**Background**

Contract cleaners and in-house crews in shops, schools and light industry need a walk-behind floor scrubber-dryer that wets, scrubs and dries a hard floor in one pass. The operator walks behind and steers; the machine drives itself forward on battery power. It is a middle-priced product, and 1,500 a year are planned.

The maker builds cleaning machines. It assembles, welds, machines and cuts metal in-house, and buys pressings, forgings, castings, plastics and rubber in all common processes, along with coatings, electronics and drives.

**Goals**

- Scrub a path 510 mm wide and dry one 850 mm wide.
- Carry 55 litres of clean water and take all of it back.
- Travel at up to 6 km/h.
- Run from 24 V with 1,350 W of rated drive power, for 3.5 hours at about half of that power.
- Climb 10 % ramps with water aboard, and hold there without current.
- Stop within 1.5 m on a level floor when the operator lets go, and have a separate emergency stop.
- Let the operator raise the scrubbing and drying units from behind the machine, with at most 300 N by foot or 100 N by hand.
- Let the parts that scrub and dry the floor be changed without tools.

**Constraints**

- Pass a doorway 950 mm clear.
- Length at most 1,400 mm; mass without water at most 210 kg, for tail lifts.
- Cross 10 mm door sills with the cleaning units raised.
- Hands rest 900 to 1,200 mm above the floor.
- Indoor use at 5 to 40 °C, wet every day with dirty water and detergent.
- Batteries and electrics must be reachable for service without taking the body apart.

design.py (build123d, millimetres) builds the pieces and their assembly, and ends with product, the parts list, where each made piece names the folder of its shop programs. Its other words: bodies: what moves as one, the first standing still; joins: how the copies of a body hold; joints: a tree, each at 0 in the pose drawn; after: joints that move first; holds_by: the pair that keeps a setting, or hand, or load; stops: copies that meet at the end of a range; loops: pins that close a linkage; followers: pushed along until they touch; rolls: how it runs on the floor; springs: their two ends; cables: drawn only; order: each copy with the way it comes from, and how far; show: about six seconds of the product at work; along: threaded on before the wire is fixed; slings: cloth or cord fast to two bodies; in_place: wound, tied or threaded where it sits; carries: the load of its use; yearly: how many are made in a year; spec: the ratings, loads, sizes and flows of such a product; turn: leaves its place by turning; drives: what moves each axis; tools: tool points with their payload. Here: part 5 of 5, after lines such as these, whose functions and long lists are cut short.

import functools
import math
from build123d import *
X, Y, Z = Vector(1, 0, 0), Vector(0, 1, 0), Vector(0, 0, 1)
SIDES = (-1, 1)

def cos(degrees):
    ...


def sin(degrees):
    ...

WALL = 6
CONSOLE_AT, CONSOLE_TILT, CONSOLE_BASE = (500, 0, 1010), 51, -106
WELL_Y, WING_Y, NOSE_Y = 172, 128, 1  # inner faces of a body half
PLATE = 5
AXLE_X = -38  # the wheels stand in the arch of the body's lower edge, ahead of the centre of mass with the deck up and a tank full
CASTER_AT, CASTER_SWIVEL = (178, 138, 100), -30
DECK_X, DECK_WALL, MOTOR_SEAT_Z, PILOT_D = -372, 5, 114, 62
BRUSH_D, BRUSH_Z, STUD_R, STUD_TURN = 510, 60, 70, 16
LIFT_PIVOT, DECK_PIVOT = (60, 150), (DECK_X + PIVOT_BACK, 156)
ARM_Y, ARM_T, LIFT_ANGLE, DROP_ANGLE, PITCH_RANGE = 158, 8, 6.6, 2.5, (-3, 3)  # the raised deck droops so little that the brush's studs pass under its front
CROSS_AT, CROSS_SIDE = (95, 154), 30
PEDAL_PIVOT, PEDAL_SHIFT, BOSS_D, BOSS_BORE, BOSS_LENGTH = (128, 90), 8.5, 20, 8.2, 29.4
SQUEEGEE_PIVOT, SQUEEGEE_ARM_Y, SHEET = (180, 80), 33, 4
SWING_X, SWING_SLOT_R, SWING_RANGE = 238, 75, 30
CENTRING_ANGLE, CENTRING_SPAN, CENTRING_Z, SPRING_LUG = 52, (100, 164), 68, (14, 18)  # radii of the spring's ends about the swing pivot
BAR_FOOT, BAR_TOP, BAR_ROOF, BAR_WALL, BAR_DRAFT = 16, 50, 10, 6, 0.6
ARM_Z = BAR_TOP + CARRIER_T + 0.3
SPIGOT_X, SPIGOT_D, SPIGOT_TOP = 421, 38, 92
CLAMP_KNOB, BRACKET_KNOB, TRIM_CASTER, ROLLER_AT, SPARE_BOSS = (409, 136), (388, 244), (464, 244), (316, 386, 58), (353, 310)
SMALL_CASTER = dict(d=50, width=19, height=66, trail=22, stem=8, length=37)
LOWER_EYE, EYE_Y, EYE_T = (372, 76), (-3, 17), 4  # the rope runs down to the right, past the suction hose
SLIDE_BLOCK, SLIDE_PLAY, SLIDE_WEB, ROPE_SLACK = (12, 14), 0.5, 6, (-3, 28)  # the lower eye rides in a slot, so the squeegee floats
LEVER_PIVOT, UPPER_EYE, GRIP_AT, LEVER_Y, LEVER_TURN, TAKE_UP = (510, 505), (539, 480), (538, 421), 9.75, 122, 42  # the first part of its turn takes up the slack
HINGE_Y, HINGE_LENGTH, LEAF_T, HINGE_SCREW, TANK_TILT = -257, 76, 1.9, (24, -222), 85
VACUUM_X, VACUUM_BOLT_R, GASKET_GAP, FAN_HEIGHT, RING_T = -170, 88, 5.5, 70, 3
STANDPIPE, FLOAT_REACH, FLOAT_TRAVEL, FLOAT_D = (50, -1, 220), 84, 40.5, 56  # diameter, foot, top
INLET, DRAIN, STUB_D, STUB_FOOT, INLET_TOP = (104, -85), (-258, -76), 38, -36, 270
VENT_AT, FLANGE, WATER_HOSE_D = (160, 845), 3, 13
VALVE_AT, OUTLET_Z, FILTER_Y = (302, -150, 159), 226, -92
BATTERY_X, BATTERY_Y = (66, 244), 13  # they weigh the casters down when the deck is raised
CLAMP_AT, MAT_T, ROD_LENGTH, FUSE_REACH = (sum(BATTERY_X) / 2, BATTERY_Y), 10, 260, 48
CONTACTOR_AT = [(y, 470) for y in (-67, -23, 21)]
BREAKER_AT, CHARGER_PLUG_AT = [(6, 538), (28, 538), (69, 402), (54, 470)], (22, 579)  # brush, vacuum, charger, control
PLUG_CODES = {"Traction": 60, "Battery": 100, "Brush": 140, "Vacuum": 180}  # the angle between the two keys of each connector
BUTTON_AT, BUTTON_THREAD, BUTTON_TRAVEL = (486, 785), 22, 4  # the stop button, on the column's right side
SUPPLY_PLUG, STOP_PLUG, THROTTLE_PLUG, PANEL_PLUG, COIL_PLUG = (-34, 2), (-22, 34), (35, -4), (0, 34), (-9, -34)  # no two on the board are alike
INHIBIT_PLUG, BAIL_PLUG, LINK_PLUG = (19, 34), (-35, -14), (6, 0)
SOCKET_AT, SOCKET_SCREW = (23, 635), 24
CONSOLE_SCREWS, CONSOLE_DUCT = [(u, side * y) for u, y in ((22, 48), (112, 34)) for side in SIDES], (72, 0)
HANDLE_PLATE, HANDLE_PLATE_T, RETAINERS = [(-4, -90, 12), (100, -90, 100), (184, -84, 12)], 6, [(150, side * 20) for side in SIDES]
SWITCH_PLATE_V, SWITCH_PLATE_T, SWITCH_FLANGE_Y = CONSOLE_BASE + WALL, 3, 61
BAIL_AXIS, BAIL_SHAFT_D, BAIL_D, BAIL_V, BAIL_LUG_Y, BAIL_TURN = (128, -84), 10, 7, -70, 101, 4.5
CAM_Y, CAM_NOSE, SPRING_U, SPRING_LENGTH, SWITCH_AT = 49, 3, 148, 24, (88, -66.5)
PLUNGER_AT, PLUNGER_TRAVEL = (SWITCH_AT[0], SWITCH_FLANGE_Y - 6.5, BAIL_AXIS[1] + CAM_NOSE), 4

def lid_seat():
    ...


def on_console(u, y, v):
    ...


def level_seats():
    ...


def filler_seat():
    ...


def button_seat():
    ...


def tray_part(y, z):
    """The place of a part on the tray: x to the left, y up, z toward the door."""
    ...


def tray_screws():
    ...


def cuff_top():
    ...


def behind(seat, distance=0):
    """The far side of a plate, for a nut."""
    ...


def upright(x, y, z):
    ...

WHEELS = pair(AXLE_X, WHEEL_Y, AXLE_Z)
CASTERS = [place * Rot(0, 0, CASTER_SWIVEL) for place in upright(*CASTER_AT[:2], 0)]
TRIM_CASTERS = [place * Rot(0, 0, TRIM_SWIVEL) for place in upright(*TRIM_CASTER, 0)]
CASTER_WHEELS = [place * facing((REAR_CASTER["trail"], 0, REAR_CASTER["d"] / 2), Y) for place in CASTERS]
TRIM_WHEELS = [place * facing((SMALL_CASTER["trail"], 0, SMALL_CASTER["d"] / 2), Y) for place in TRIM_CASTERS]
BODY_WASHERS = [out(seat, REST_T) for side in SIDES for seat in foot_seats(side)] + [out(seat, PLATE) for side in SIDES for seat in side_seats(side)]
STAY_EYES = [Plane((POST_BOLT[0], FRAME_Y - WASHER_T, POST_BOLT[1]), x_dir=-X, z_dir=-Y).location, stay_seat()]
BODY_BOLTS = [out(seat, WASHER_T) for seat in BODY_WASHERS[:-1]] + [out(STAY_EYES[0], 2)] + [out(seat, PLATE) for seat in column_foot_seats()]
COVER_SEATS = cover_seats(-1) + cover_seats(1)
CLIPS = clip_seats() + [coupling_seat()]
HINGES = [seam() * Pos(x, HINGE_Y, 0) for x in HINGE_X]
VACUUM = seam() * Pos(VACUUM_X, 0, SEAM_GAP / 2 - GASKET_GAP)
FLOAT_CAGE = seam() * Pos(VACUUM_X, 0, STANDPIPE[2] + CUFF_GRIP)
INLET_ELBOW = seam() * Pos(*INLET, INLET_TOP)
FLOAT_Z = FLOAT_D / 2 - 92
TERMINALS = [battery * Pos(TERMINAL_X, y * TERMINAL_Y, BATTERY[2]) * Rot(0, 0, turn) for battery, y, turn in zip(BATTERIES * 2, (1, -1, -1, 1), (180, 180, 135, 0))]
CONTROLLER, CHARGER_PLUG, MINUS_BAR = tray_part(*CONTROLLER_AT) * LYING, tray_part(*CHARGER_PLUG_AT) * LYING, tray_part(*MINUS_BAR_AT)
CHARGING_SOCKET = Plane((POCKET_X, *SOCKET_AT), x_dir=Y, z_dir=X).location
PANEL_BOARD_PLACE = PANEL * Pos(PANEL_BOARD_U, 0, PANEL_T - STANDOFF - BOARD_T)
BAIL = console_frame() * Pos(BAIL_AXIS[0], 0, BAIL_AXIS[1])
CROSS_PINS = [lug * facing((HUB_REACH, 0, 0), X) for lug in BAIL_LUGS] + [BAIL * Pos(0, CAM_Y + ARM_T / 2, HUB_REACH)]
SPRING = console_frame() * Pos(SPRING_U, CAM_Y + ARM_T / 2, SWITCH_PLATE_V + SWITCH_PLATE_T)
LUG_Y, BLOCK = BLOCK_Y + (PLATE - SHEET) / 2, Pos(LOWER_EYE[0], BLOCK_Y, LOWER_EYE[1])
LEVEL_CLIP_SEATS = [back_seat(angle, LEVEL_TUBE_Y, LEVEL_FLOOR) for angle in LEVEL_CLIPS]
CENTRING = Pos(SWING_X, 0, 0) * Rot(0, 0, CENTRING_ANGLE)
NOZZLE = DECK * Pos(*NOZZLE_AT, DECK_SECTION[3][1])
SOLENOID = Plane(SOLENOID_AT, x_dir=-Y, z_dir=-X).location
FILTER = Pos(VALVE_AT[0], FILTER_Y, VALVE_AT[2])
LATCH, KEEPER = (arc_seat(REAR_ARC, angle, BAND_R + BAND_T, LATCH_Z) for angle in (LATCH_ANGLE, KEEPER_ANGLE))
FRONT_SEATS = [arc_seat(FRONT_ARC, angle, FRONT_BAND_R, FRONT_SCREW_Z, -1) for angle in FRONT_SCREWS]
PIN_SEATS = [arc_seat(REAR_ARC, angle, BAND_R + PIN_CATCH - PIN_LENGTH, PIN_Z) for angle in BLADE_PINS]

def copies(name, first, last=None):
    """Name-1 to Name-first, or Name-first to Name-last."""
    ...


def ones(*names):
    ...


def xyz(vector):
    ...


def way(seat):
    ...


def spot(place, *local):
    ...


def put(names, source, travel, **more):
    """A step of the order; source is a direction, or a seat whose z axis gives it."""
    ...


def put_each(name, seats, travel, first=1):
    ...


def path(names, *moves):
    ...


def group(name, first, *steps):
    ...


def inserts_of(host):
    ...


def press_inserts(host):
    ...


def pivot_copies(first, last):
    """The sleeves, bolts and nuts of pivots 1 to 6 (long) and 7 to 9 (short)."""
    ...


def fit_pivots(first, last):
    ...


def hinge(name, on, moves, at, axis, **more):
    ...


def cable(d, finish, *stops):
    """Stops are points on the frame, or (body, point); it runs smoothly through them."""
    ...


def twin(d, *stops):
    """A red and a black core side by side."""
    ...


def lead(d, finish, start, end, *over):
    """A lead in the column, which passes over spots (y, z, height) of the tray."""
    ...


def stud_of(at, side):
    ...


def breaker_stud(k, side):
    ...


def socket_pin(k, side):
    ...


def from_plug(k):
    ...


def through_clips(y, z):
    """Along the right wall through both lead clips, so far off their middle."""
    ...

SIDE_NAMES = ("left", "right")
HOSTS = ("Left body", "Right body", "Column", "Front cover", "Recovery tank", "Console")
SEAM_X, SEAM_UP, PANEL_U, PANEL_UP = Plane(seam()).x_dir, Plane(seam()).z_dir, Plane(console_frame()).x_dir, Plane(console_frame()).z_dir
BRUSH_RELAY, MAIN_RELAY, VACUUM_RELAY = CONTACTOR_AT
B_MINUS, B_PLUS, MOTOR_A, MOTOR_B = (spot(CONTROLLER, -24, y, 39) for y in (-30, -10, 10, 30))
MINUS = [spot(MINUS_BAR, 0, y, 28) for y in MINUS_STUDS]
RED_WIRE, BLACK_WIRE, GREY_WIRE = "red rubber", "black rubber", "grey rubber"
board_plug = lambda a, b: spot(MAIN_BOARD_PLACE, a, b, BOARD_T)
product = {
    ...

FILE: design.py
    "bodies": {
        "frame": ["Floor-1"],
        **{f"{side} wheel": [f"{name}-{k}" for name in ("Half shaft", "Wheel hub", "Tyre", "Hub cap", "Key", "End washer", "Shaft bolt, thread lock")]
           for k, side in enumerate(SIDE_NAMES, 1)},
        **{f"{side} {body}": [f"{name}-{k}" for name in names] for k, side in enumerate(SIDE_NAMES, 1)
           for body, names in {"caster fork": ["Caster fork"], "caster wheel": ["Caster hub", "Caster tyre"], "trim fork": ["Trim fork"],
                               "trim wheel": ["Trim hub", "Trim tyre"],
                               "roller": ["Roller core", "Roller tyre"]}.items()},
        "lift frame": copies("Lift arm", 2) + copies("Pedal lug", 2) + ones("Cross tube", "Pedal bolt", "Pedal nut"),
        "pedal": ones("Pedal boss", "Pedal arm", "Pedal bracket", "Pedal pad") + copies("Pedal screw", 2) + copies("Pedal screw nut", 2),
        "deck": ones("Deck", "Skirt", "Gearmotor", "Nozzle", "Nozzle nut") + copies("Deck bracket", 2) + copies("Bracket bolt", 4) + copies("Bracket nut", 4)
        + copies("Motor bolt", 4) + pivot_copies(3, 4),
        "brush": ones("Brush shaft", "Hub boss", "Hub plate", "Brush") + ["Key-3", "End washer-3", "Shaft bolt, thread lock-3"],
        "squeegee arm": ones("Squeegee arm", "Cable lug", "Spring lug", "Centring spring") + pivot_copies(5, 6),
        "slide block": ones("Slide block", "Lower eye bolt") + copies("Eye washer", 2) + ["Eye nut-3", "Eye lock nut-2"],
        "squeegee": (ones("Carrier", "Squeegee bar", "Rear blade", "Left band", "Right band", "Latch", "Latch grip", "Keeper", "Front blade", "Front band")
                     + pivot_copies(7, 8)
                     + [copy for name in ("Clamp knob", "Caster bracket", "Bracket stud", "Trim stem", "Roller stud", "Roller sleeve", "Roller nut")
                        for copy in copies(name, 2)]
                     + copies("Lock knob", 4) + copies("Blade pin", 5) + copies("Band screw", 5) + ["Spring lug-2"]),
        "lever": ones("Lever", "Grip stud", "Upper eye bolt", "Eye lock nut") + copies("Grip", 2) + copies("Eye nut", 2),
        "lift cable": ["Lift cable-1"],
        "tank": (ones("Recovery tank", "Standpipe", "Inlet pipe", "Inlet elbow", "Drain stub", "Float cage", "Float cuff", "Vacuum gasket", "Vacuum motor", "Fan guard", "Clamp ring",
                      "Lid seal", "Lid", "Exhaust elbow", "Stay bolt") + ["Stay eye-2"]
                 + copies("Vacuum bolt", 3) + copies("Vacuum spacer", 3) + copies("Tank leaf", 2) + copies("Hinge screw", 5, 8)
                 + [copy for copy, _ in inserts_of("Recovery tank")]),
        "fan": ones("Vacuum rotor", "Impeller"), "float": ["Float-1"], "tap": ["Valve handle-1"], "plunger": ["Switch plunger-1"], "stop head": ["Stop head-1"],
        "bail": ones("Bail", "Bail shaft", "Bail cam") + copies("Bail lug", 2) + copies("Cross pin", 3),
    },

    "joins": [
        # MIG fillets on the chassis, lift frame, pedal and squeegee arm; TIG on hub and bail; spot welds on the latch
        *[[f"Side plate-{k}", other, "weld"] for k in (1, 2) for other in ("Floor-1", f"Axle seat-{k}", f"Tank rest-{k}", f"Post lug-{k}", "Caster plate-1", "Rear tube-1")],
        *[[a, b, "weld"] for a, b in [
            ones("Caster plate", "Rear tube"), ones("Pedal gate", "Rear tube"), ones("Pedal gate", "Floor"), ones("Pedal boss", "Pedal arm"),
            ones("Hub boss", "Hub plate"), ones("Squeegee arm", "Cable lug"), ones("Squeegee arm", "Spring lug"), ("Carrier-1", "Spring lug-2"),
            ones("Latch", "Right band"), ones("Keeper", "Left band"), ones("Exhaust pipe", "Floor")]],
        *[[copy, other + "-1", "weld"] for name, other in [
            ("Squeegee lug", "Caster plate"), ("Lift arm", "Cross tube"), ("Pedal lug", "Cross tube"), ("Bail lug", "Bail")] for copy in copies(name, 2)],
        # Hot-air welds round the pipes and the level tube's clips; spin welds under the necks and the boss
        *[[a, b, "weld"] for a, b in [
            ones("Standpipe", "Recovery tank"), ones("Inlet pipe", "Recovery tank"), ones("Drain stub", "Recovery tank"),
            ones("Level clip", "Left body"), ("Level clip-2", "Left body-1"),
            ones("Drain neck", "Left body"), ("Drain neck-2", "Right body-1"), ones("Outlet boss", "Left body"), ones("Filler neck", "Right body")]],
        # The inserts are pressed hot into their blind bosses
        *[[copy, host + "-1", "press"] for host in HOSTS for copy, _ in inserts_of(host)],
        *[[f"Standoff-{k}", plate, "press"] for k, plate in enumerate(["Tray-1"] * 4 + ["Panel plate-1"] * 4, 1)],
        *[[f"{a}-{k}", f"{b}-{k}", how] for k in (1, 2)
          for a, b, how in (("Hub cap", "Wheel hub", "snap"), ("Hinge pin", "Body leaf", "press"), ("Level elbow", "Level seal", "press"))],
        *[[copy, other + "-1", "press"] for name, count, other in [
            ("Blade pin", 5, "Squeegee bar"), ("Bumper", 2, "Right body"), ("Tank gland", 2, "Balance pipe"),
            ("Level seal", 2, "Left body"), ("Level elbow", 2, "Level tube")] for copy in copies(name, count)],
        *[[f"Cross pin-{k}", other, "press"] for k, hub in enumerate(copies("Bail lug", 2) + ["Bail cam-1"], 1) for other in (hub, "Bail shaft-1")],
        *[[f"Terminal boot-{k}", f"Terminal bolt-{k}", "press"] for k in range(1, 5)],
        # The lid, the drain plug and the squeegee's cuff are pulled off by hand, and the rubber's grip holds them
        *[[a, b, "press"] for a, b in [
            ones("Tank gland", "Left body"), ("Tank gland-2", "Right body-1"),
            ones("Harness grommet", "Console"), ones("Socket cap", "Charging socket"), ones("Exhaust elbow", "Vacuum motor"),
            ones("Spring pin", "Switch plate"), ones("Latch grip", "Latch"),
            ones("Float cuff", "Standpipe"), ones("Inlet elbow", "Inlet pipe"), ones("Lid seal", "Lid"), ones("Lid seal", "Recovery tank"),
            ones("Suction hose", "Squeegee bar"), ones("Suction hose", "Hose coupling"), ones("Tank hose", "Hose coupling"), ones("Tank hose", "Inlet pipe"),
            ones("Drain hose", "Drain stub"), ones("Drain plug", "Drain hose")]],
        *[[f"Hose clip-{k}", hose, "clamp"] for k, hose in enumerate(ones("Drain hose", "Drain hose", "Suction hose"), 1)],
        ["Skirt-1", "Deck-1", "clamp"], ["Pedal pad-1", "Pedal bracket-1", "glue"], ["Keypad-1", "Panel plate-1", "glue"], ["Battery mat-1", "Floor-1", "glue"],
        ["Hatch gasket-1", "Back plate-1", "glue"], ["Door gasket-1", "Back plate-1", "glue"],
    ],
    "joints": [
        *[hinge(f"{side} wheel", "frame", f"{side} wheel", wheel.position, Y) for side, wheel in zip(SIDE_NAMES, WHEELS)],
        *[joint for k, side in enumerate(SIDE_NAMES) for joint in (
            hinge(f"{side} caster swivel", "frame", f"{side} caster fork", spot(CASTERS[k], 0, 0, CASTER_AT[2] - 12), Z),
            hinge(f"{side} caster", f"{side} caster fork", f"{side} caster wheel", CASTER_WHEELS[k].position, way(CASTER_WHEELS[k])))],
        # The deck floats: below 0 it follows the floor into a hollow, or makes up for worn bristles.
        hinge("deck lift", "frame", "lift frame", (LIFT_PIVOT[0], 0, LIFT_PIVOT[1]), Y, range=[-DROP_ANGLE, LIFT_ANGLE], holds_by=ones("Pedal arm", "Pedal gate")),
        hinge("pedal latch", "lift frame", "pedal", (*PEDAL_PIVOT, CROSS_AT[1]), -Z, range=[0, PEDAL_SHIFT], after={"deck lift": LIFT_ANGLE}),
        hinge("deck pitch", "lift frame", "deck", (DECK_PIVOT[0], 0, DECK_PIVOT[1]), Y, range=list(PITCH_RANGE), after={"deck lift": LIFT_ANGLE}, holds_by="load"),
        hinge("brush", "deck", "brush", (DECK_X, 0, MOTOR_SEAT_Z), Z),
        hinge("lever", "frame", "lever", (LEVER_PIVOT[0], LEVER_Y, LEVER_PIVOT[1]), -Y, range=[0, LEVER_TURN]),
        hinge("cable eye", "lever", "lift cable", (UPPER_EYE[0], EYE_Y[0], UPPER_EYE[1]), -Y),
        hinge("squeegee lift", "frame", "squeegee arm", (SQUEEGEE_PIVOT[0], 0, SQUEEGEE_PIVOT[1]), -Y),
        {"name": "rope slack", "type": "slide", "on": "squeegee arm", "moves": "slide block", "at": spot(BLOCK, 0, PLATE / 2, 0), "axis": [0, 0, 1],
         "range": list(ROPE_SLACK), "after": {"lever": LEVER_TURN}, "holds_by": "load"},
        hinge("squeegee swing", "squeegee arm", "squeegee", (SWING_X, 0, ARM_Z), Z, range=[-SWING_RANGE, SWING_RANGE]),
        *[joint for k, side in enumerate(SIDE_NAMES) for joint in (
            hinge(f"{side} trim swivel", "squeegee", f"{side} trim fork", spot(TRIM_CASTERS[k], 0, 0, SMALL_CASTER["height"] - 8), Z),
            hinge(f"{side} trim caster", f"{side} trim fork", f"{side} trim wheel", TRIM_WHEELS[k].position, way(TRIM_WHEELS[k])),
            hinge(f"{side} roller", "squeegee", f"{side} roller", upright(*ROLLER_AT)[k].position, Z))],
        hinge("tank tilt", "frame", "tank", HINGES[0].position, SEAM_X, range=[0, TANK_TILT]),
        hinge("vacuum fan", "tank", "fan", spot(VACUUM, 0, 0, -FAN_HEIGHT - 75), SEAM_UP),
        {"name": "float", "type": "slide", "on": "tank", "moves": "float", "at": spot(FLOAT_CAGE, FLOAT_REACH, 0, FLOAT_Z), "axis": xyz(SEAM_UP),
         "range": [0, FLOAT_TRAVEL], "holds_by": "load"},
        hinge("tap", "frame", "tap", VALVE_AT, Z, range=[0, 90], holds_by=ones("Ball valve", "Valve handle")),
        hinge("bail", "frame", "bail", BAIL.position, Y, range=[0, BAIL_TURN]),
        {"name": "switch", "type": "slide", "on": "frame", "moves": "plunger", "at": xyz(on_console(*PLUNGER_AT)), "axis": xyz(PANEL_UP), "range": [0, PLUNGER_TRAVEL]},
        {"name": "stop button", "type": "slide", "on": "frame", "moves": "stop head", "at": xyz(button_seat().position), "axis": way(behind(button_seat())),
         "range": [0, BUTTON_TRAVEL], "holds_by": ones("Stop button", "Stop head")},
    ],
    "loops": [{"between": ["lift cable", "slide block"], "at": [LOWER_EYE[0], EYE_Y[1], LOWER_EYE[1]], "axis": [0, 1, 0]}],
    "stops": [{"joint": joint, "at": at, "between": list(between)} for joint, at, between in [
        ("deck lift", -DROP_ANGLE, ones("Pedal arm", "Floor")), ("deck lift", LIFT_ANGLE, ones("Pedal arm", "Pedal gate")),
        ("pedal latch", 0, ones("Pedal arm", "Pedal gate")), ("pedal latch", PEDAL_SHIFT, ones("Pedal arm", "Pedal gate")),
        *[("deck pitch", end, ones("Lift arm", "Deck")) for end in PITCH_RANGE],
        ("lever", 0, ones("Lever", "Stop screw")), ("lever", LEVER_TURN, ones("Lever", "Stop screw")),
        *[("rope slack", end, ones("Slide block", "Cable lug")) for end in ROPE_SLACK],
        *[("squeegee swing", side * SWING_RANGE, ("Short sleeve-2", "Squeegee arm-1")) for side in SIDES],
        ("tank tilt", 0, ones("Recovery tank", "Bumper")), ("tank tilt", TANK_TILT, ones("Tank leaf", "Body leaf")),
        ("float", 0, ones("Float", "Float cage")), ("float", FLOAT_TRAVEL, ones("Float", "Float cage")),
        ("bail", 0, ones("Bail cam", "Switch plate")), ("bail", BAIL_TURN, ones("Bail", "Console"))]],
    "springs": [{"copy": "Bail spring-1", "from": ["frame", spot(SPRING, 0, 0, 0)], "to": ["bail", spot(SPRING, 0, 0, SPRING_LENGTH)]},
                {"copy": "Centring spring-1", "from": ["squeegee arm", spot(CENTRING, CENTRING_SPAN[0], 0, CENTRING_Z)],
                 "to": ["squeegee", spot(CENTRING, CENTRING_SPAN[1], 0, CENTRING_Z)]}],
    "followers": [{"joint": "switch", "between": ones("Switch plunger", "Bail cam"), "toward": -1}],
    "slings": [["Suction hose-1", "frame", "squeegee"], ["Tank hose-1", "frame", "tank"], ["Drain hose-1", "frame", "tank"]],
    "rolls": {"along": [-1, 0, 0], "wheels": [[f"{side} wheel", f"Tyre-{k}"] for k, side in enumerate(SIDE_NAMES, 1)]},
    # One motor drives both wheels through the differential; each wheel is listed with half of its torque
    "drives": [
        *[{"joint": f"{side} wheel", "by": ["Transaxle-1", f"Half shaft-{k}"], "rated": 8, "peak": 25, "speed": 960, "brake": True}
          for k, side in enumerate(SIDE_NAMES, 1)],
        {"joint": "brush", "by": ones("Gearmotor", "Brush shaft"), "rated": 22, "peak": 55, "speed": 1080},
        {"joint": "vacuum fan", "by": ones("Vacuum motor", "Vacuum rotor"), "rated": 0.25, "peak": 0.7, "speed": 90000}],
    # The payload is the clean water, which lies in both body halves
    "tools": [{"on": "Left body-1", "at": [-51, 0, 429], "payload_kg": 55}],
    # Rails. 24 V, 60 A: two batteries in series, a 100 A fuse on the plus post and the battery's plug. Up to the breakers and the controller all leads are 16 mm2;
    #        the minus leads meet on their bar. 24 V control, 2.3 A: 5 A breaker, stop button, main board; 0.75 mm2. 5 V, 0.3 A: the main board's regulator.
    # Brush gearmotor, 23 A: main and brush contactors, 30 A breaker, plug, 2 x 4 mm2. Vacuum motor, 21 A: its contactor, 30 A breaker, plug, 2 x 4 mm2, with a loop for the tilt.
    # Transaxle, 13 A and 40 A peak: main contactor, traction controller, which limits the current, plug, 2 x 4 mm2. No encoders.
    # Three contactor coils and the water valve, 0.35 A each: the main board's transistors, 2 x 0.75 mm2. Brake, 0.6 A: the traction controller's brake output.
    #       Valve and brake share the motors' plugs.
    # Keypad: inputs of the panel board, which reaches the main board by a 4-core lead up the column. The main board reads the battery's voltage.
    # Start: the control supply reaches the controller's key input, which charges its capacitors; then the main contactor closes, and stays closed.
    # Stop, without firmware: the bail's switch carries the current of the brush contactor and the valve, and feeds the controller's interlock. Once it is let go,
    #       the controller brakes electrically at 1.3 m/s2 (from 6 km/h in 1.1 m, from half of that in reverse in 0.3 m) and sets the brake at standstill, which holds 15 %.
    #       Downhill, the tilt sensor on the main board switches the controller to its second mode, 3 km/h and 0.3 m/s2, through the throttle's lead.
    #       So the rate of braking, but not the stop itself, depends on that board.
    #       The stop button breaks the whole control supply: all contactors open, and the brake drops in.
    # Charger, 15 A: socket, plug and 20 A breaker, 2 x 2.5 mm2. Its plug grounds the inhibit pin, and the main board then keeps the contactors open.
    "cables": [
        cable(8, BLACK_WIRE, spot(TERMINALS[0], 26, 0, 4.5), spot(TERMINALS[1], 26, 0, 4.5)),
        cable(8, RED_WIRE, spot(TERMINALS[3], FUSE_REACH + 13, 0, 36), (283, 135, 457), (309, 129, 471), (325, 106, 480), Vector(*from_plug(1)[0]) - Z * 4),
        cable(8, BLACK_WIRE, spot(TERMINALS[2], 26, 0, 4.5), spot(TERMINALS[2], 50, 0, 6), (198, 78, 436), (246, 108, 470), (282, 130, 486), (308, 127, 490), (325, 106, 490),
              Vector(*from_plug(1)[0]) + Z * 4),
        lead(8, RED_WIRE, socket_pin(1, -1), stud_of(VACUUM_RELAY, -1), (58, 494, 40), (46, 494, 46), (33, 485, 55), (27, 474, 57)),
        lead(8, BLACK_WIRE, socket_pin(1, 1), MINUS[3], (75, 476, 22), (75, 456, 13), (68, 438, 22), (56, 420, 30)),
        lead(8, RED_WIRE, stud_of(VACUUM_RELAY, -1), stud_of(MAIN_RELAY, 1), (0, 468, 56)),
        lead(8, RED_WIRE, stud_of(MAIN_RELAY, -1), stud_of(BRUSH_RELAY, -1), (-45, 457, 54)),
        lead(8, RED_WIRE, stud_of(MAIN_RELAY, -1), B_PLUS, (-18, 438, 50)), lead(8, BLACK_WIRE, B_MINUS, MINUS[2], (26, 410, 40), (38, 402, 33)),
        lead(8, RED_WIRE, stud_of(VACUUM_RELAY, -1), breaker_stud(3, -1), (38, 452, 50), (48, 456, 38)),
        lead(8, RED_WIRE, breaker_stud(3, -1), breaker_stud(2, 1), (55, 444, 33), (60, 428, 40), (67, 414, 34)),
        lead(8, RED_WIRE, stud_of(VACUUM_RELAY, 1), breaker_stud(1, -1), (25, 506, 46)),
        lead(8, RED_WIRE, stud_of(BRUSH_RELAY, 1), breaker_stud(0, -1), (-48, 498, 54), (-16, 516, 44)),
        lead(5, RED_WIRE, breaker_stud(0, 1), socket_pin(2, -1), (24, 538, 38), (48, 532, 30), (64, 526, 28)),
        lead(5, RED_WIRE, breaker_stud(1, 1), socket_pin(3, -1), (48, 553, 27), (64, 558, 28)),
        lead(5, BLACK_WIRE, socket_pin(2, 1), MINUS[1], (76, 511, 24), (85, 490, 14), (86, 430, 20), (82, 392, 34), (62, 384, 34)),
        lead(5, BLACK_WIRE, socket_pin(3, 1), MINUS[1], (76, 545, 24), (88, 510, 22), (89, 430, 28), (84, 392, 41), (60, 385, 39)),
        lead(5, RED_WIRE, MOTOR_A, socket_pin(0, 1), (-22, 425, 48), (10, 428, 46), (44, 436, 36), (62, 450, 28)),
        lead(5, BLACK_WIRE, MOTOR_B, socket_pin(0, -1), (-38, 430, 42), (10, 434, 38), (44, 436, 26), (62, 443, 26)),
        lead(4, RED_WIRE, breaker_stud(2, -1), spot(CHARGER_PLUG, 0, -14, 14), (80, 402, 24), (83, 440, 8), (80, 520, 8), (62, 566, 12), (48, 577, 14)),
        lead(4, BLACK_WIRE, MINUS[0], spot(CHARGER_PLUG, 4, -14, 14), (66, 376, 26), (86, 396, 14), (88, 440, 7), (72, 520, 7), (56, 562, 12), (46, 573, 14)),
        *[lead(4, finish, spot(CHARGER_PLUG, 0, y, 38), spot(CHARGING_SOCKET, -y, 0, -22), (CHARGER_PLUG_AT[0] - y, 586, 42), (SOCKET_AT[0] - y, 612, 36), (SOCKET_AT[0] - y, 633, 14))
          for finish, y in ((RED_WIRE, -4), (BLACK_WIRE, 4))],
        lead(3, GREY_WIRE, board_plug(*INHIBIT_PLUG), spot(CHARGING_SOCKET, 0, 5, -22), (-66, 586, 28), (-44, 622, 34), (0, 644, 24), (20, 641, 6)),
        lead(3, RED_WIRE, breaker_stud(3, 1), board_plug(*SUPPLY_PLUG), (46, 500, 24), (42, 524, 34), (22, 556, 40), (-8, 554, 30)),
        lead(3, BLACK_WIRE, board_plug(SUPPLY_PLUG[0], SUPPLY_PLUG[1] - 4), MINUS[0], (-10, 540, 30), (-2, 505, 36), (-1, 470, 40), (-1, 436, 46), (22, 396, 44), (38, 378, 34)),
        *[lead(3, RED_WIRE, board_plug(STOP_PLUG[0] + 4 + side * 4, STOP_PLUG[1]), spot(button_seat(), -side * 4, 0, -40), (-30 - side * 4, 587, 28), (-22 - side * 4, 640, 30),
               (10 - side * 4, 730, -10), (44, 778 + side * 4, -52), (60, 785, -64 + side * 4)) for side in SIDES],
        *[lead(3, GREY_WIRE, board_plug(COIL_PLUG[0] + 5 * k + 1, COIL_PLUG[1]), spot(tray_part(*relay), 12, 0, 50), (-40 - 5 * k, 513, 26),
               (relay[0] - 14, 496, 48), (relay[0] - 14, 482, 52))
          for k, relay in enumerate(CONTACTOR_AT[::-1])],
        lead(3, GREY_WIRE, board_plug(COIL_PLUG[0] + 16, COIL_PLUG[1]), socket_pin(2, 0), (-53, 517, 28), (-10, 520, 34), (40, 516, 26), (62, 519, 28)),
        lead(3, GREY_WIRE, spot(CONTROLLER, 22, -12, 42), socket_pin(0, 0), (-2, 376, 49), (34, 410, 48), (54, 440, 32), (66, 450, 28)),
        lead(5, GREY_WIRE, board_plug(*THROTTLE_PLUG), spot(CONTROLLER, 22, 10, 42), (-84, 541, 28), (-91, 500, 36), (-92, 456, 38), (-72, 430, 42), (-58, 392, 46), (-38, 372, 49)),
        cable(6, GREY_WIRE, board_plug(*PANEL_PLUG), (385, -48, 589), (388, -42, 649), (412, -8, 790), on_console(CONSOLE_DUCT[0], -3, CONSOLE_BASE - 30),
              on_console(CONSOLE_DUCT[0], -3, CONSOLE_BASE + 20), spot(PANEL_BOARD_PLACE, *LINK_PLUG, 0)),
        cable(4, GREY_WIRE, board_plug(*BAIL_PLUG), (382, -14, 540), (372, -12, 590), (380, -6, 660), (412, 2, 788), on_console(CONSOLE_DUCT[0], 4, CONSOLE_BASE - 30),
              on_console(CONSOLE_DUCT[0], 4, CONSOLE_BASE + 20), on_console(80, 23, -40), on_console(SWITCH_AT[0], 43, -39),
              on_console(SWITCH_AT[0], SWITCH_FLANGE_Y - 5, SWITCH_AT[1] + 8)),
        *twin(5, *from_plug(2), (319, 140, 516), (262, 156, 490), *through_clips(2, -4), (-10, 140, 466), (-42, 96, 450), (-90, 90, 432), (-200, 82, 400), (-250, 46, 374),
              ("deck", (DECK_X + 85, 0, 380)), ("deck", (DECK_X + 56, 0, 380))),
        *twin(5, *from_plug(3), (319, 142, 548), (262, 155, 504), *through_clips(-2, 4), (-8, 134, 474), (-40, 94, 430), (-88, 90, 340), (-140, 64, 292), (-210, 62, 310),
              (-216, 86, 385), ("tank", spot(VACUUM, -14, 84, -130)), ("tank", spot(VACUUM, 0, 50, -128))),
        *twin(5, *from_plug(0), (332, 5, 442), (336, 3, 380), (334, 8, 300), (335, 8, 222), (328, 9, 178), (280, 12, 160), (165, 20, 138), (120, 28, 120), (AXLE_X + 125, 30, 102),
              (AXLE_X + 114, 30, 94)),
        cable(4, GREY_WIRE, *from_plug(0), (332, 12, 443), (337, 13, 380), (334, 18, 300), (335, 18, 222), (328, 19, 178), (280, 22, 160), (200, 30, 148), (150, 50, 116),
              (108, 92, 112), (AXLE_X + 98, 116, 116), (AXLE_X + 84, 121, 105)),
        cable(4, GREY_WIRE, *from_plug(2), (318, 136, 514), (262, 150, 484), *through_clips(-5.5, -4), (-6, 134, 456), (-30, 98, 420), (-76, 92, 380), (-108, 40, 340),
              (-116, -34, 310), spot(SOLENOID, 0, 58, 14)),
        cable(WATER_HOSE_D, "clear", spot(FILTER, -40, 0, 0), (210, -95, 168), (140, -102, 178), (CROSS_AT[0], -108, 179), (50, -114, 178), (-30, -137, 162),
              (-93, -142, 176), (-115, -124, 198), spot(SOLENOID, 32, 16, 16)),
        cable(WATER_HOSE_D, "clear", spot(SOLENOID, -32, 16, 16), (-136, 12, 216), (-180, 24, 208), (-230, 2, 210), ("deck", (-270, -42, 206)), ("deck", spot(NOZZLE, 0, 0, 50)),
              ("deck", spot(NOZZLE, 0, 0, 24))),
        cable(3, "stainless steel", spot(STAY_EYES[0], 26, 0, 4.5), (200, 154, 448), (110, 130, 468), (14, 104, 496), (-12, 68, 520), (28, 42, 540), (160, 10, 560),
              ("tank", spot(STAY_EYES[1], 26, 0, 4.5))),
    ],
    # Each weldment is coated before anything is screwed to it. The cables and the stay are laid once their two ends are in place.
    "order": [
        {"put": ["Floor-1"]}, put("Side plate-1", -Y, 20), put("Side plate-2", Y, 20), put(copies("Axle seat", 2), -Z, 40), put("Rear tube-1", X, 60),
        put("Caster plate-1", -Z, 30),
        put("Pedal gate-1", X, 60), put(copies("Squeegee lug", 2), -Z, 30), put("Tank rest-1", -Y, 20), put("Tank rest-2", Y, 20),
        put(copies("Post lug", 2), X, 20), put("Exhaust pipe-1", Z, 40),
        group("pedal", "Pedal arm-1", put("Pedal boss-1", -X, 30)), path("@pedal", (-345 * cos(8), 0, -345 * sin(8)), -Z * 140),
        group("lift frame", "Cross tube-1", put("Lift arm-1", -Y, 20), put("Lift arm-2", Y, 20), put("Pedal lug-1", -Z, 30), put("Pedal lug-2", Z, 30)),
        put("@lift frame", -X, 560),
        *fit_pivots(1, 2), put("Pedal bolt-1", Z, 140), put("Pedal nut-1", -Z, 80),
        put("Pedal bracket-1", Y, 80), put(copies("Pedal screw", 2), -Y, 24), put(copies("Pedal screw nut", 2), Y, 14), put("Pedal pad-1", Z, 20),
        group("carrier", "Carrier-1", put("Spring lug-2", Z, 20)),
        group("squeegee arm", "Squeegee arm-1", put("Cable lug-1", Z, 40), put("Spring lug-1", Z, 20), put("@carrier", -Z, 30), *fit_pivots(7, 8),
              put("Centring spring-1", Z, 30)), put("@squeegee arm", -Z, 60), *fit_pivots(5, 6),
        put(["Transaxle-1", *copies("Half shaft", 2)], -Z, 140), put(copies("Axle bolt", 4), -Z, 30),
        *[put([f"Caster {name}-{k}" for name in ("stem", "fork", "hub", "tyre")], -Z, 110) for k in (1, 2)], path(copies("Caster nut", 2), Z * 28, X * 140),
        put("Solenoid valve-1", -X, 40), put(copies("Solenoid screw", 2), -X, 20), put("Balance pipe-1", Y, 440),
        group("left body", "Left body-1", *press_inserts("Left body"), put("Tank gland-1", Y, 20), put("Drain neck-1", -Z, 20), put("Drain seal-1", -Z, 20),
              put("Drain cap-1", -Z, 30),
              put("Outlet boss-1", Y, 20), put("Outlet elbow-1", Y, 30), *put_each("Level seal", level_seats(), 30), *put_each("Level elbow", level_seats(), 40),
              *put_each("Level clip", LEVEL_CLIP_SEATS, 30), {"put": ["Level tube-1"], "in_place": "threaded"},
              *put_each("Hose clip", CLIPS[:2], 30), *put_each("Clip screw", CLIPS[:2], 80), put(copies("Body leaf", 2), SEAM_UP, 30), put(copies("Hinge screw", 4), SEAM_UP, 20)),
        put("@left body", -Y, 300),
        group("right body", "Right body-1", *press_inserts("Right body"), put("Tank gland-2", -Y, 20), put(copies("Lead clip", 2), -Y, 20),
              put(copies("Lead clip screw", 2), -Y, 30), put("Drain neck-2", -Z, 20), put("Drain seal-2", -Z, 20), put("Drain cap-2", -Z, 30),
              put("Filler neck-1", filler_seat(), 20), put("Filler cap-1", filler_seat(), 30), put(copies("Bumper", 2), SEAM_UP, 20)),
        put("@right body", Y, 300),
        group("column", "Column-1", *press_inserts("Column"),
              {**path("Handle plate-1", -X * 6, -Z * 360, -X * 90),
               "turn": {"at": xyz(on_console(HANDLE_PLATE[0][0], 0, CONSOLE_BASE - WALL - HANDLE_PLATE_T)), "axis": [0, 1, 0], "angle": 90 - CONSOLE_TILT}},
              put(copies("Retaining screw", 2), PANEL_UP, 20), put("Charging socket-1", X, 90), put(copies("Socket screw", 2), X, 90), put("Socket cap-1", X, 90),
              put(ones("Stop button", "Stop head"), button_seat(), 50), path("Button nut-1", Plane(button_seat()).z_dir * -60, -X * 76, -Z * 260, -X * 80)),
        put("@column", X, 320),
        *put_each("Large washer", BODY_WASHERS, 20), put("Stay eye-1", -Y, 20), *put_each("Body bolt", BODY_BOLTS, 24),
        put("Union seal-1", -Z, 20), put(ones("Ball valve", "Valve handle", "Valve nut"), -Z, 30), put("Union seal-2", Y, 20), put(ones("Filter", "Filter ring", "Filter nut"), Y, 30),
        # Tray and sockets are wired on the bench. The leads of charging socket, stop button, panel and bail are plugged in through the doorway.
        group("tray", "Tray-1", put(copies("Standoff", 4), X, 20), put("Main board-1", -X, 20), put(copies("Board screw", 4), -X, 20),
              put(ones("Traction controller", "Minus bar", "Charger plug") + copies("Contactor", 3), -X, 20),
              put(copies("Motor breaker", 2) + ones("Charger breaker", "Control breaker"), -X, 20), put(copies("Part screw", len(tray_screws())), -X, 70)),
        group("back plate", "Back plate-1", put("Hatch gasket-1", X, 20), put("Door gasket-1", -X, 20),
              *[put(ones(use + " socket", use + " plug"), -X, 40) for use in PLUG_CODES], put(copies("Socket nut", 4), X, 30),
              put(copies("Tray spacer", 4), X, 20), put("@tray", X, 70), put(copies("Tray bolt", 4), X, 70)),
        path("@back plate", -X * 80, Z * 620), path(copies("Large washer", 9, 16), -X * 70, Z * 620), path(copies("Plate bolt", 8), -X * 70, Z * 620),
        group("front cover", "Front cover-1", *press_inserts("Front cover")), put("@front cover", -X, 300), put(copies("Cover spacer", 4), -Z, 160),
        *[path(f"Cover bolt-{k}", Plane(seat).z_dir * 80, -Z * 220) for k, seat in enumerate(COVER_SEATS, 1)],
        put("Key-1", Plane(WHEELS[0]).x_dir, 20), put("Key-2", Plane(WHEELS[1]).x_dir, 20),
        *[step for k, wheel in enumerate(WHEELS, 1)
          for step in (put([f"Wheel hub-{k}", f"Tyre-{k}"], wheel, 60), put(f"End washer-{k}", wheel, 20), put(f"Shaft bolt, thread lock-{k}", wheel, 30),
                       put(f"Hub cap-{k}", wheel, 20))],
        group("hub", "Hub plate-1", put("Hub boss-1", Z, 20)),
        group("deck", "Deck-1", put(copies("Deck bracket", 2), Z, 20), put(copies("Bracket bolt", 4), Z, 60), put(copies("Bracket nut", 4), -Z, 110),
              put("Nozzle-1", Z, 30), put("Nozzle nut-1", -Z, 90),
              put(ones("Gearmotor", "Brush shaft"), Z, 120), put(copies("Motor bolt", 4), -Z, 100), put("Key-3", X, 20), put("@hub", -Z, 90), put("End washer-3", -Z, 50),
              put("Shaft bolt, thread lock-3", -Z, 60),
              put("Skirt-1", -Z, 20), put("Brush-1", -Z, 80, turn={"at": [DECK_X, 0, BRUSH_Z], "axis": [0, 0, 1], "angle": STUD_TURN})),
        put("@deck", -Z, 420), *fit_pivots(3, 4),
        # Both batteries are lowered into the front of the well; the first is pushed to the rear.
        put("Battery mat-1", Z, 800), path("Battery-2", X * (BATTERY_X[0] - BATTERY_X[1]), -Y * 20, Z * 600), path("Battery-1", -Y * 20, Z * 600),
        put("Clamp rod-1", Z, 300), put("Rod nut-1", -Z, 20), put("Battery clamp-1", Z, 40), put("Wing nut-1", Z, 40),
        put(copies("Cable shoe", 3) + ["Fuse-1"], Z, 30), put(copies("Terminal bolt", 4), Z, 30), put(copies("Terminal boot", 4), Z, 30),
        group("switch plate", "Switch plate-1", put("Spring pin-1", PANEL_UP, 20), put(ones("Bail switch", "Switch plunger"), -Y, 20),
              put(copies("Switch screw", 2), -Y, 20)),
        group("bail", "Bail-1", put(copies("Bail lug", 2), PANEL_U, 30)),
        group("console", "Console-1", *press_inserts("Console"),
              put("@switch plate", PANEL_UP * sin(40) - PANEL_U * cos(40), 180,
                  turn={"at": xyz(on_console(156, 0, SWITCH_PLATE_V + SWITCH_PLATE_T + 1)), "axis": [0, 1, 0], "angle": 40}), put("Harness grommet-1", PANEL_UP, 110),
              path("Bail spring-1", PANEL_UP * 12, PANEL_U * -28, PANEL_UP * 100),
              path("Bail cam-1", -Y * 30, PANEL_U * -30, PANEL_UP * 110), put("@bail", -PANEL_UP, 60), put("Bail shaft-1", Y, 240),
              *put_each("Cross pin", CROSS_PINS[:2], 30), put("Cross pin-3", PANEL_UP, 90)),
        put(copies("Console sleeve", 4), PANEL_UP, 20), put("@console", PANEL_UP, 60), put(copies("Console screw", 4), PANEL_UP, 120),
        group("panel", "Panel plate-1", put(copies("Standoff", 5, 8), PANEL_UP, 20), put(ones("Keypad", "Display window"), PANEL_UP, 20),
              put("Panel board-1", -PANEL_UP, 20), put(copies("Board screw", 5, 8), -PANEL_UP, 20)),
        put("Panel gasket-1", PANEL_UP, 20), put(copies("Panel spacer", 4), PANEL_UP, 20), put("@panel", PANEL_UP, 40), put(copies("Panel screw", 4), PANEL_UP, 20),
        path(copies("Door spacer", 4), -X * 12, Z * 620), path("Door-1", -X * 7, Z * 620), path(copies("Door screw", 4), -X * 14, Z * 620),
        put("Hose clip-3", Y, 30), put("Clip screw-3", Y, 80), {"put": ["Suction hose-1"], "in_place": "threaded"}, path("Hose coupling-1", -X * 60, Z * 300),
        group("tank", "Recovery tank-1", *press_inserts("Recovery tank"), path(ones("Float cage", "Float cuff", "Float"), X * 232, lid_seat().z_dir * 260),
              path("Inlet elbow-1", Y * -INLET[1], lid_seat().z_dir * 180),
              put("Standpipe-1", -SEAM_UP, 280), put("Inlet pipe-1", -SEAM_UP, 320), put("Drain stub-1", -SEAM_UP, 30), put("Vacuum gasket-1", -SEAM_UP, 20),
              put(ones("Vacuum motor", "Fan guard", "Vacuum rotor", "Impeller"), -SEAM_UP, 40), put(copies("Vacuum spacer", 3), -SEAM_UP, 100), put("Clamp ring-1", -SEAM_UP, 120),
              put(copies("Vacuum bolt", 3), -SEAM_UP, 100), put("Exhaust elbow-1", SEAM_X, 30), put("Stay eye-2", -SEAM_UP, 20), put("Stay bolt-1", -SEAM_UP, 20),
              put(copies("Tank leaf", 2), -SEAM_UP, 20), put(copies("Hinge screw", 5, 8), -SEAM_UP, 20)),
        put("@tank", SEAM_UP, 600), put(copies("Hinge pin", 2), SEAM_X, 90),
        put("Lid seal-1", lid_seat().z_dir, 30), put("Lid-1", lid_seat().z_dir, 40),
        group("lever", "Lever-1", put("Grip stud-1", -Y, 45), put("Grip-1", -Y, 30), put("Grip-2", Y, 30)),
        group("lever bracket", "Lever bracket-1", put("@lever", X, 110), put("Stop screw-1", -Y, 20), put("Stop nut-1", Y, 14), *fit_pivots(9, 9)),
        put("@lever bracket", X, 100), put(copies("Lever screw", 2), X, 90),
        put("Slide block-1", -Y, 12), put("Eye washer-1", -Y, 12), put("Eye washer-2", Y, 12),
        put("Lift cable-1", -Y, 40), put(copies("Eye nut", 2, 3), -X, 20), put("Eye nut-1", -X, 20), put(ones("Upper eye bolt", "Lower eye bolt"), -Y, 34),
        put(copies("Eye lock nut", 2), Y, 14),
        # Blade and bands go up under the end lugs and are hooked over the pins, and come off the same way when the latch is open.
        group("left band", "Left band-1", put("Keeper-1", KEEPER, 20)),
        group("bands", "Right band-1", put("Latch-1", LATCH, 20), put("@left band", behind(KEEPER), 20), put("Latch grip-1", Plane(LATCH).x_dir, 14)),
        group("squeegee", "Squeegee bar-1", *put_each("Blade pin", PIN_SEATS, 20), path("Rear blade-1", X * 5.5, -Z * 50), path("@bands", X * 1.1, -Z * 50),
              put("Front blade-1", -X, 20), put("Front band-1", -X, 20), *put_each("Band screw", FRONT_SEATS, 20),
              put(copies("Bracket stud", 2), Z, 30), put(copies("Caster bracket", 2), Z, 40), put(copies("Lock knob", 2), Z, 40),
              *[put([f"Trim {name}-{k}" for name in ("stem", "fork", "hub", "tyre")], -Z, 60) for k in (1, 2)], put(copies("Lock knob", 3, 4), Z, 40),
              put(copies("Roller stud", 2), Z, 40), put(copies("Roller sleeve", 2), Z, 40), *[put([f"Roller core-{k}", f"Roller tyre-{k}"], Z, 40) for k in (1, 2)],
              put(copies("Roller nut", 2), Z, 20)),
        put("@squeegee", -Z, 120), put(copies("Clamp knob", 2), Z, 24),
        {"put": ["Tank hose-1"], "in_place": "threaded"}, {"put": ["Drain hose-1"], "in_place": "threaded"}, put("Drain plug-1", cuff_top(), 30),
    ],
    "show": [
        {"move": {"lever": TAKE_UP, "rope slack": ROPE_SLACK[1]}, "seconds": 0.3},
        {"move": {"deck lift": LIFT_ANGLE, "deck pitch": PITCH_RANGE[0], "lever": LEVER_TURN, "rope slack": ROPE_SLACK[1]}, "seconds": 0.6},
        {"move": {"deck lift": 0, "deck pitch": 0, "lever": TAKE_UP, "rope slack": ROPE_SLACK[1]}, "seconds": 0.6},
        {"move": {"lever": 0, "rope slack": 0}, "seconds": 0.3},
        {"move": {"bail": BAIL_TURN}, "seconds": 0.3},
        {"move": {"roll": 500, "brush": 1080, "vacuum fan": 3600, "squeegee swing": 12}, "seconds": 1.3, "steady": True},
        {"move": {"roll": 1000, "brush": 2160, "vacuum fan": 7200, "squeegee swing": 0}, "seconds": 1.3, "steady": True},
        {"move": {"bail": 0}, "seconds": 0.3}, {"move": {"tank tilt": TANK_TILT}, "seconds": 1}, {"move": {"tank tilt": 0}, "seconds": 1}],
    "carries": [{"on": ones("Left body", "Right body"), "newtons": 540}],
    "spec": {"size": [None, 850, 1050], "grams": 190000, "volts": 24, "watts": 1350, "run_hours": 3.5,
             "flows": [{"of": "water", "bar": 0.06, "in": [VALVE_AT[0], -WELL_Y - 9, OUTLET_Z], "out": spot(FILTER, -37, 0, 0), "open": {"tap": 0}, "shut": {"tap": 90},
                        "bore": 7},
                       {"of": "air", "bar": 0.12, "in": [SPIGOT_X, 0, BAR_TOP], "out": spot(INLET_ELBOW, 22, 0, 26), "bore": 26}]},
}
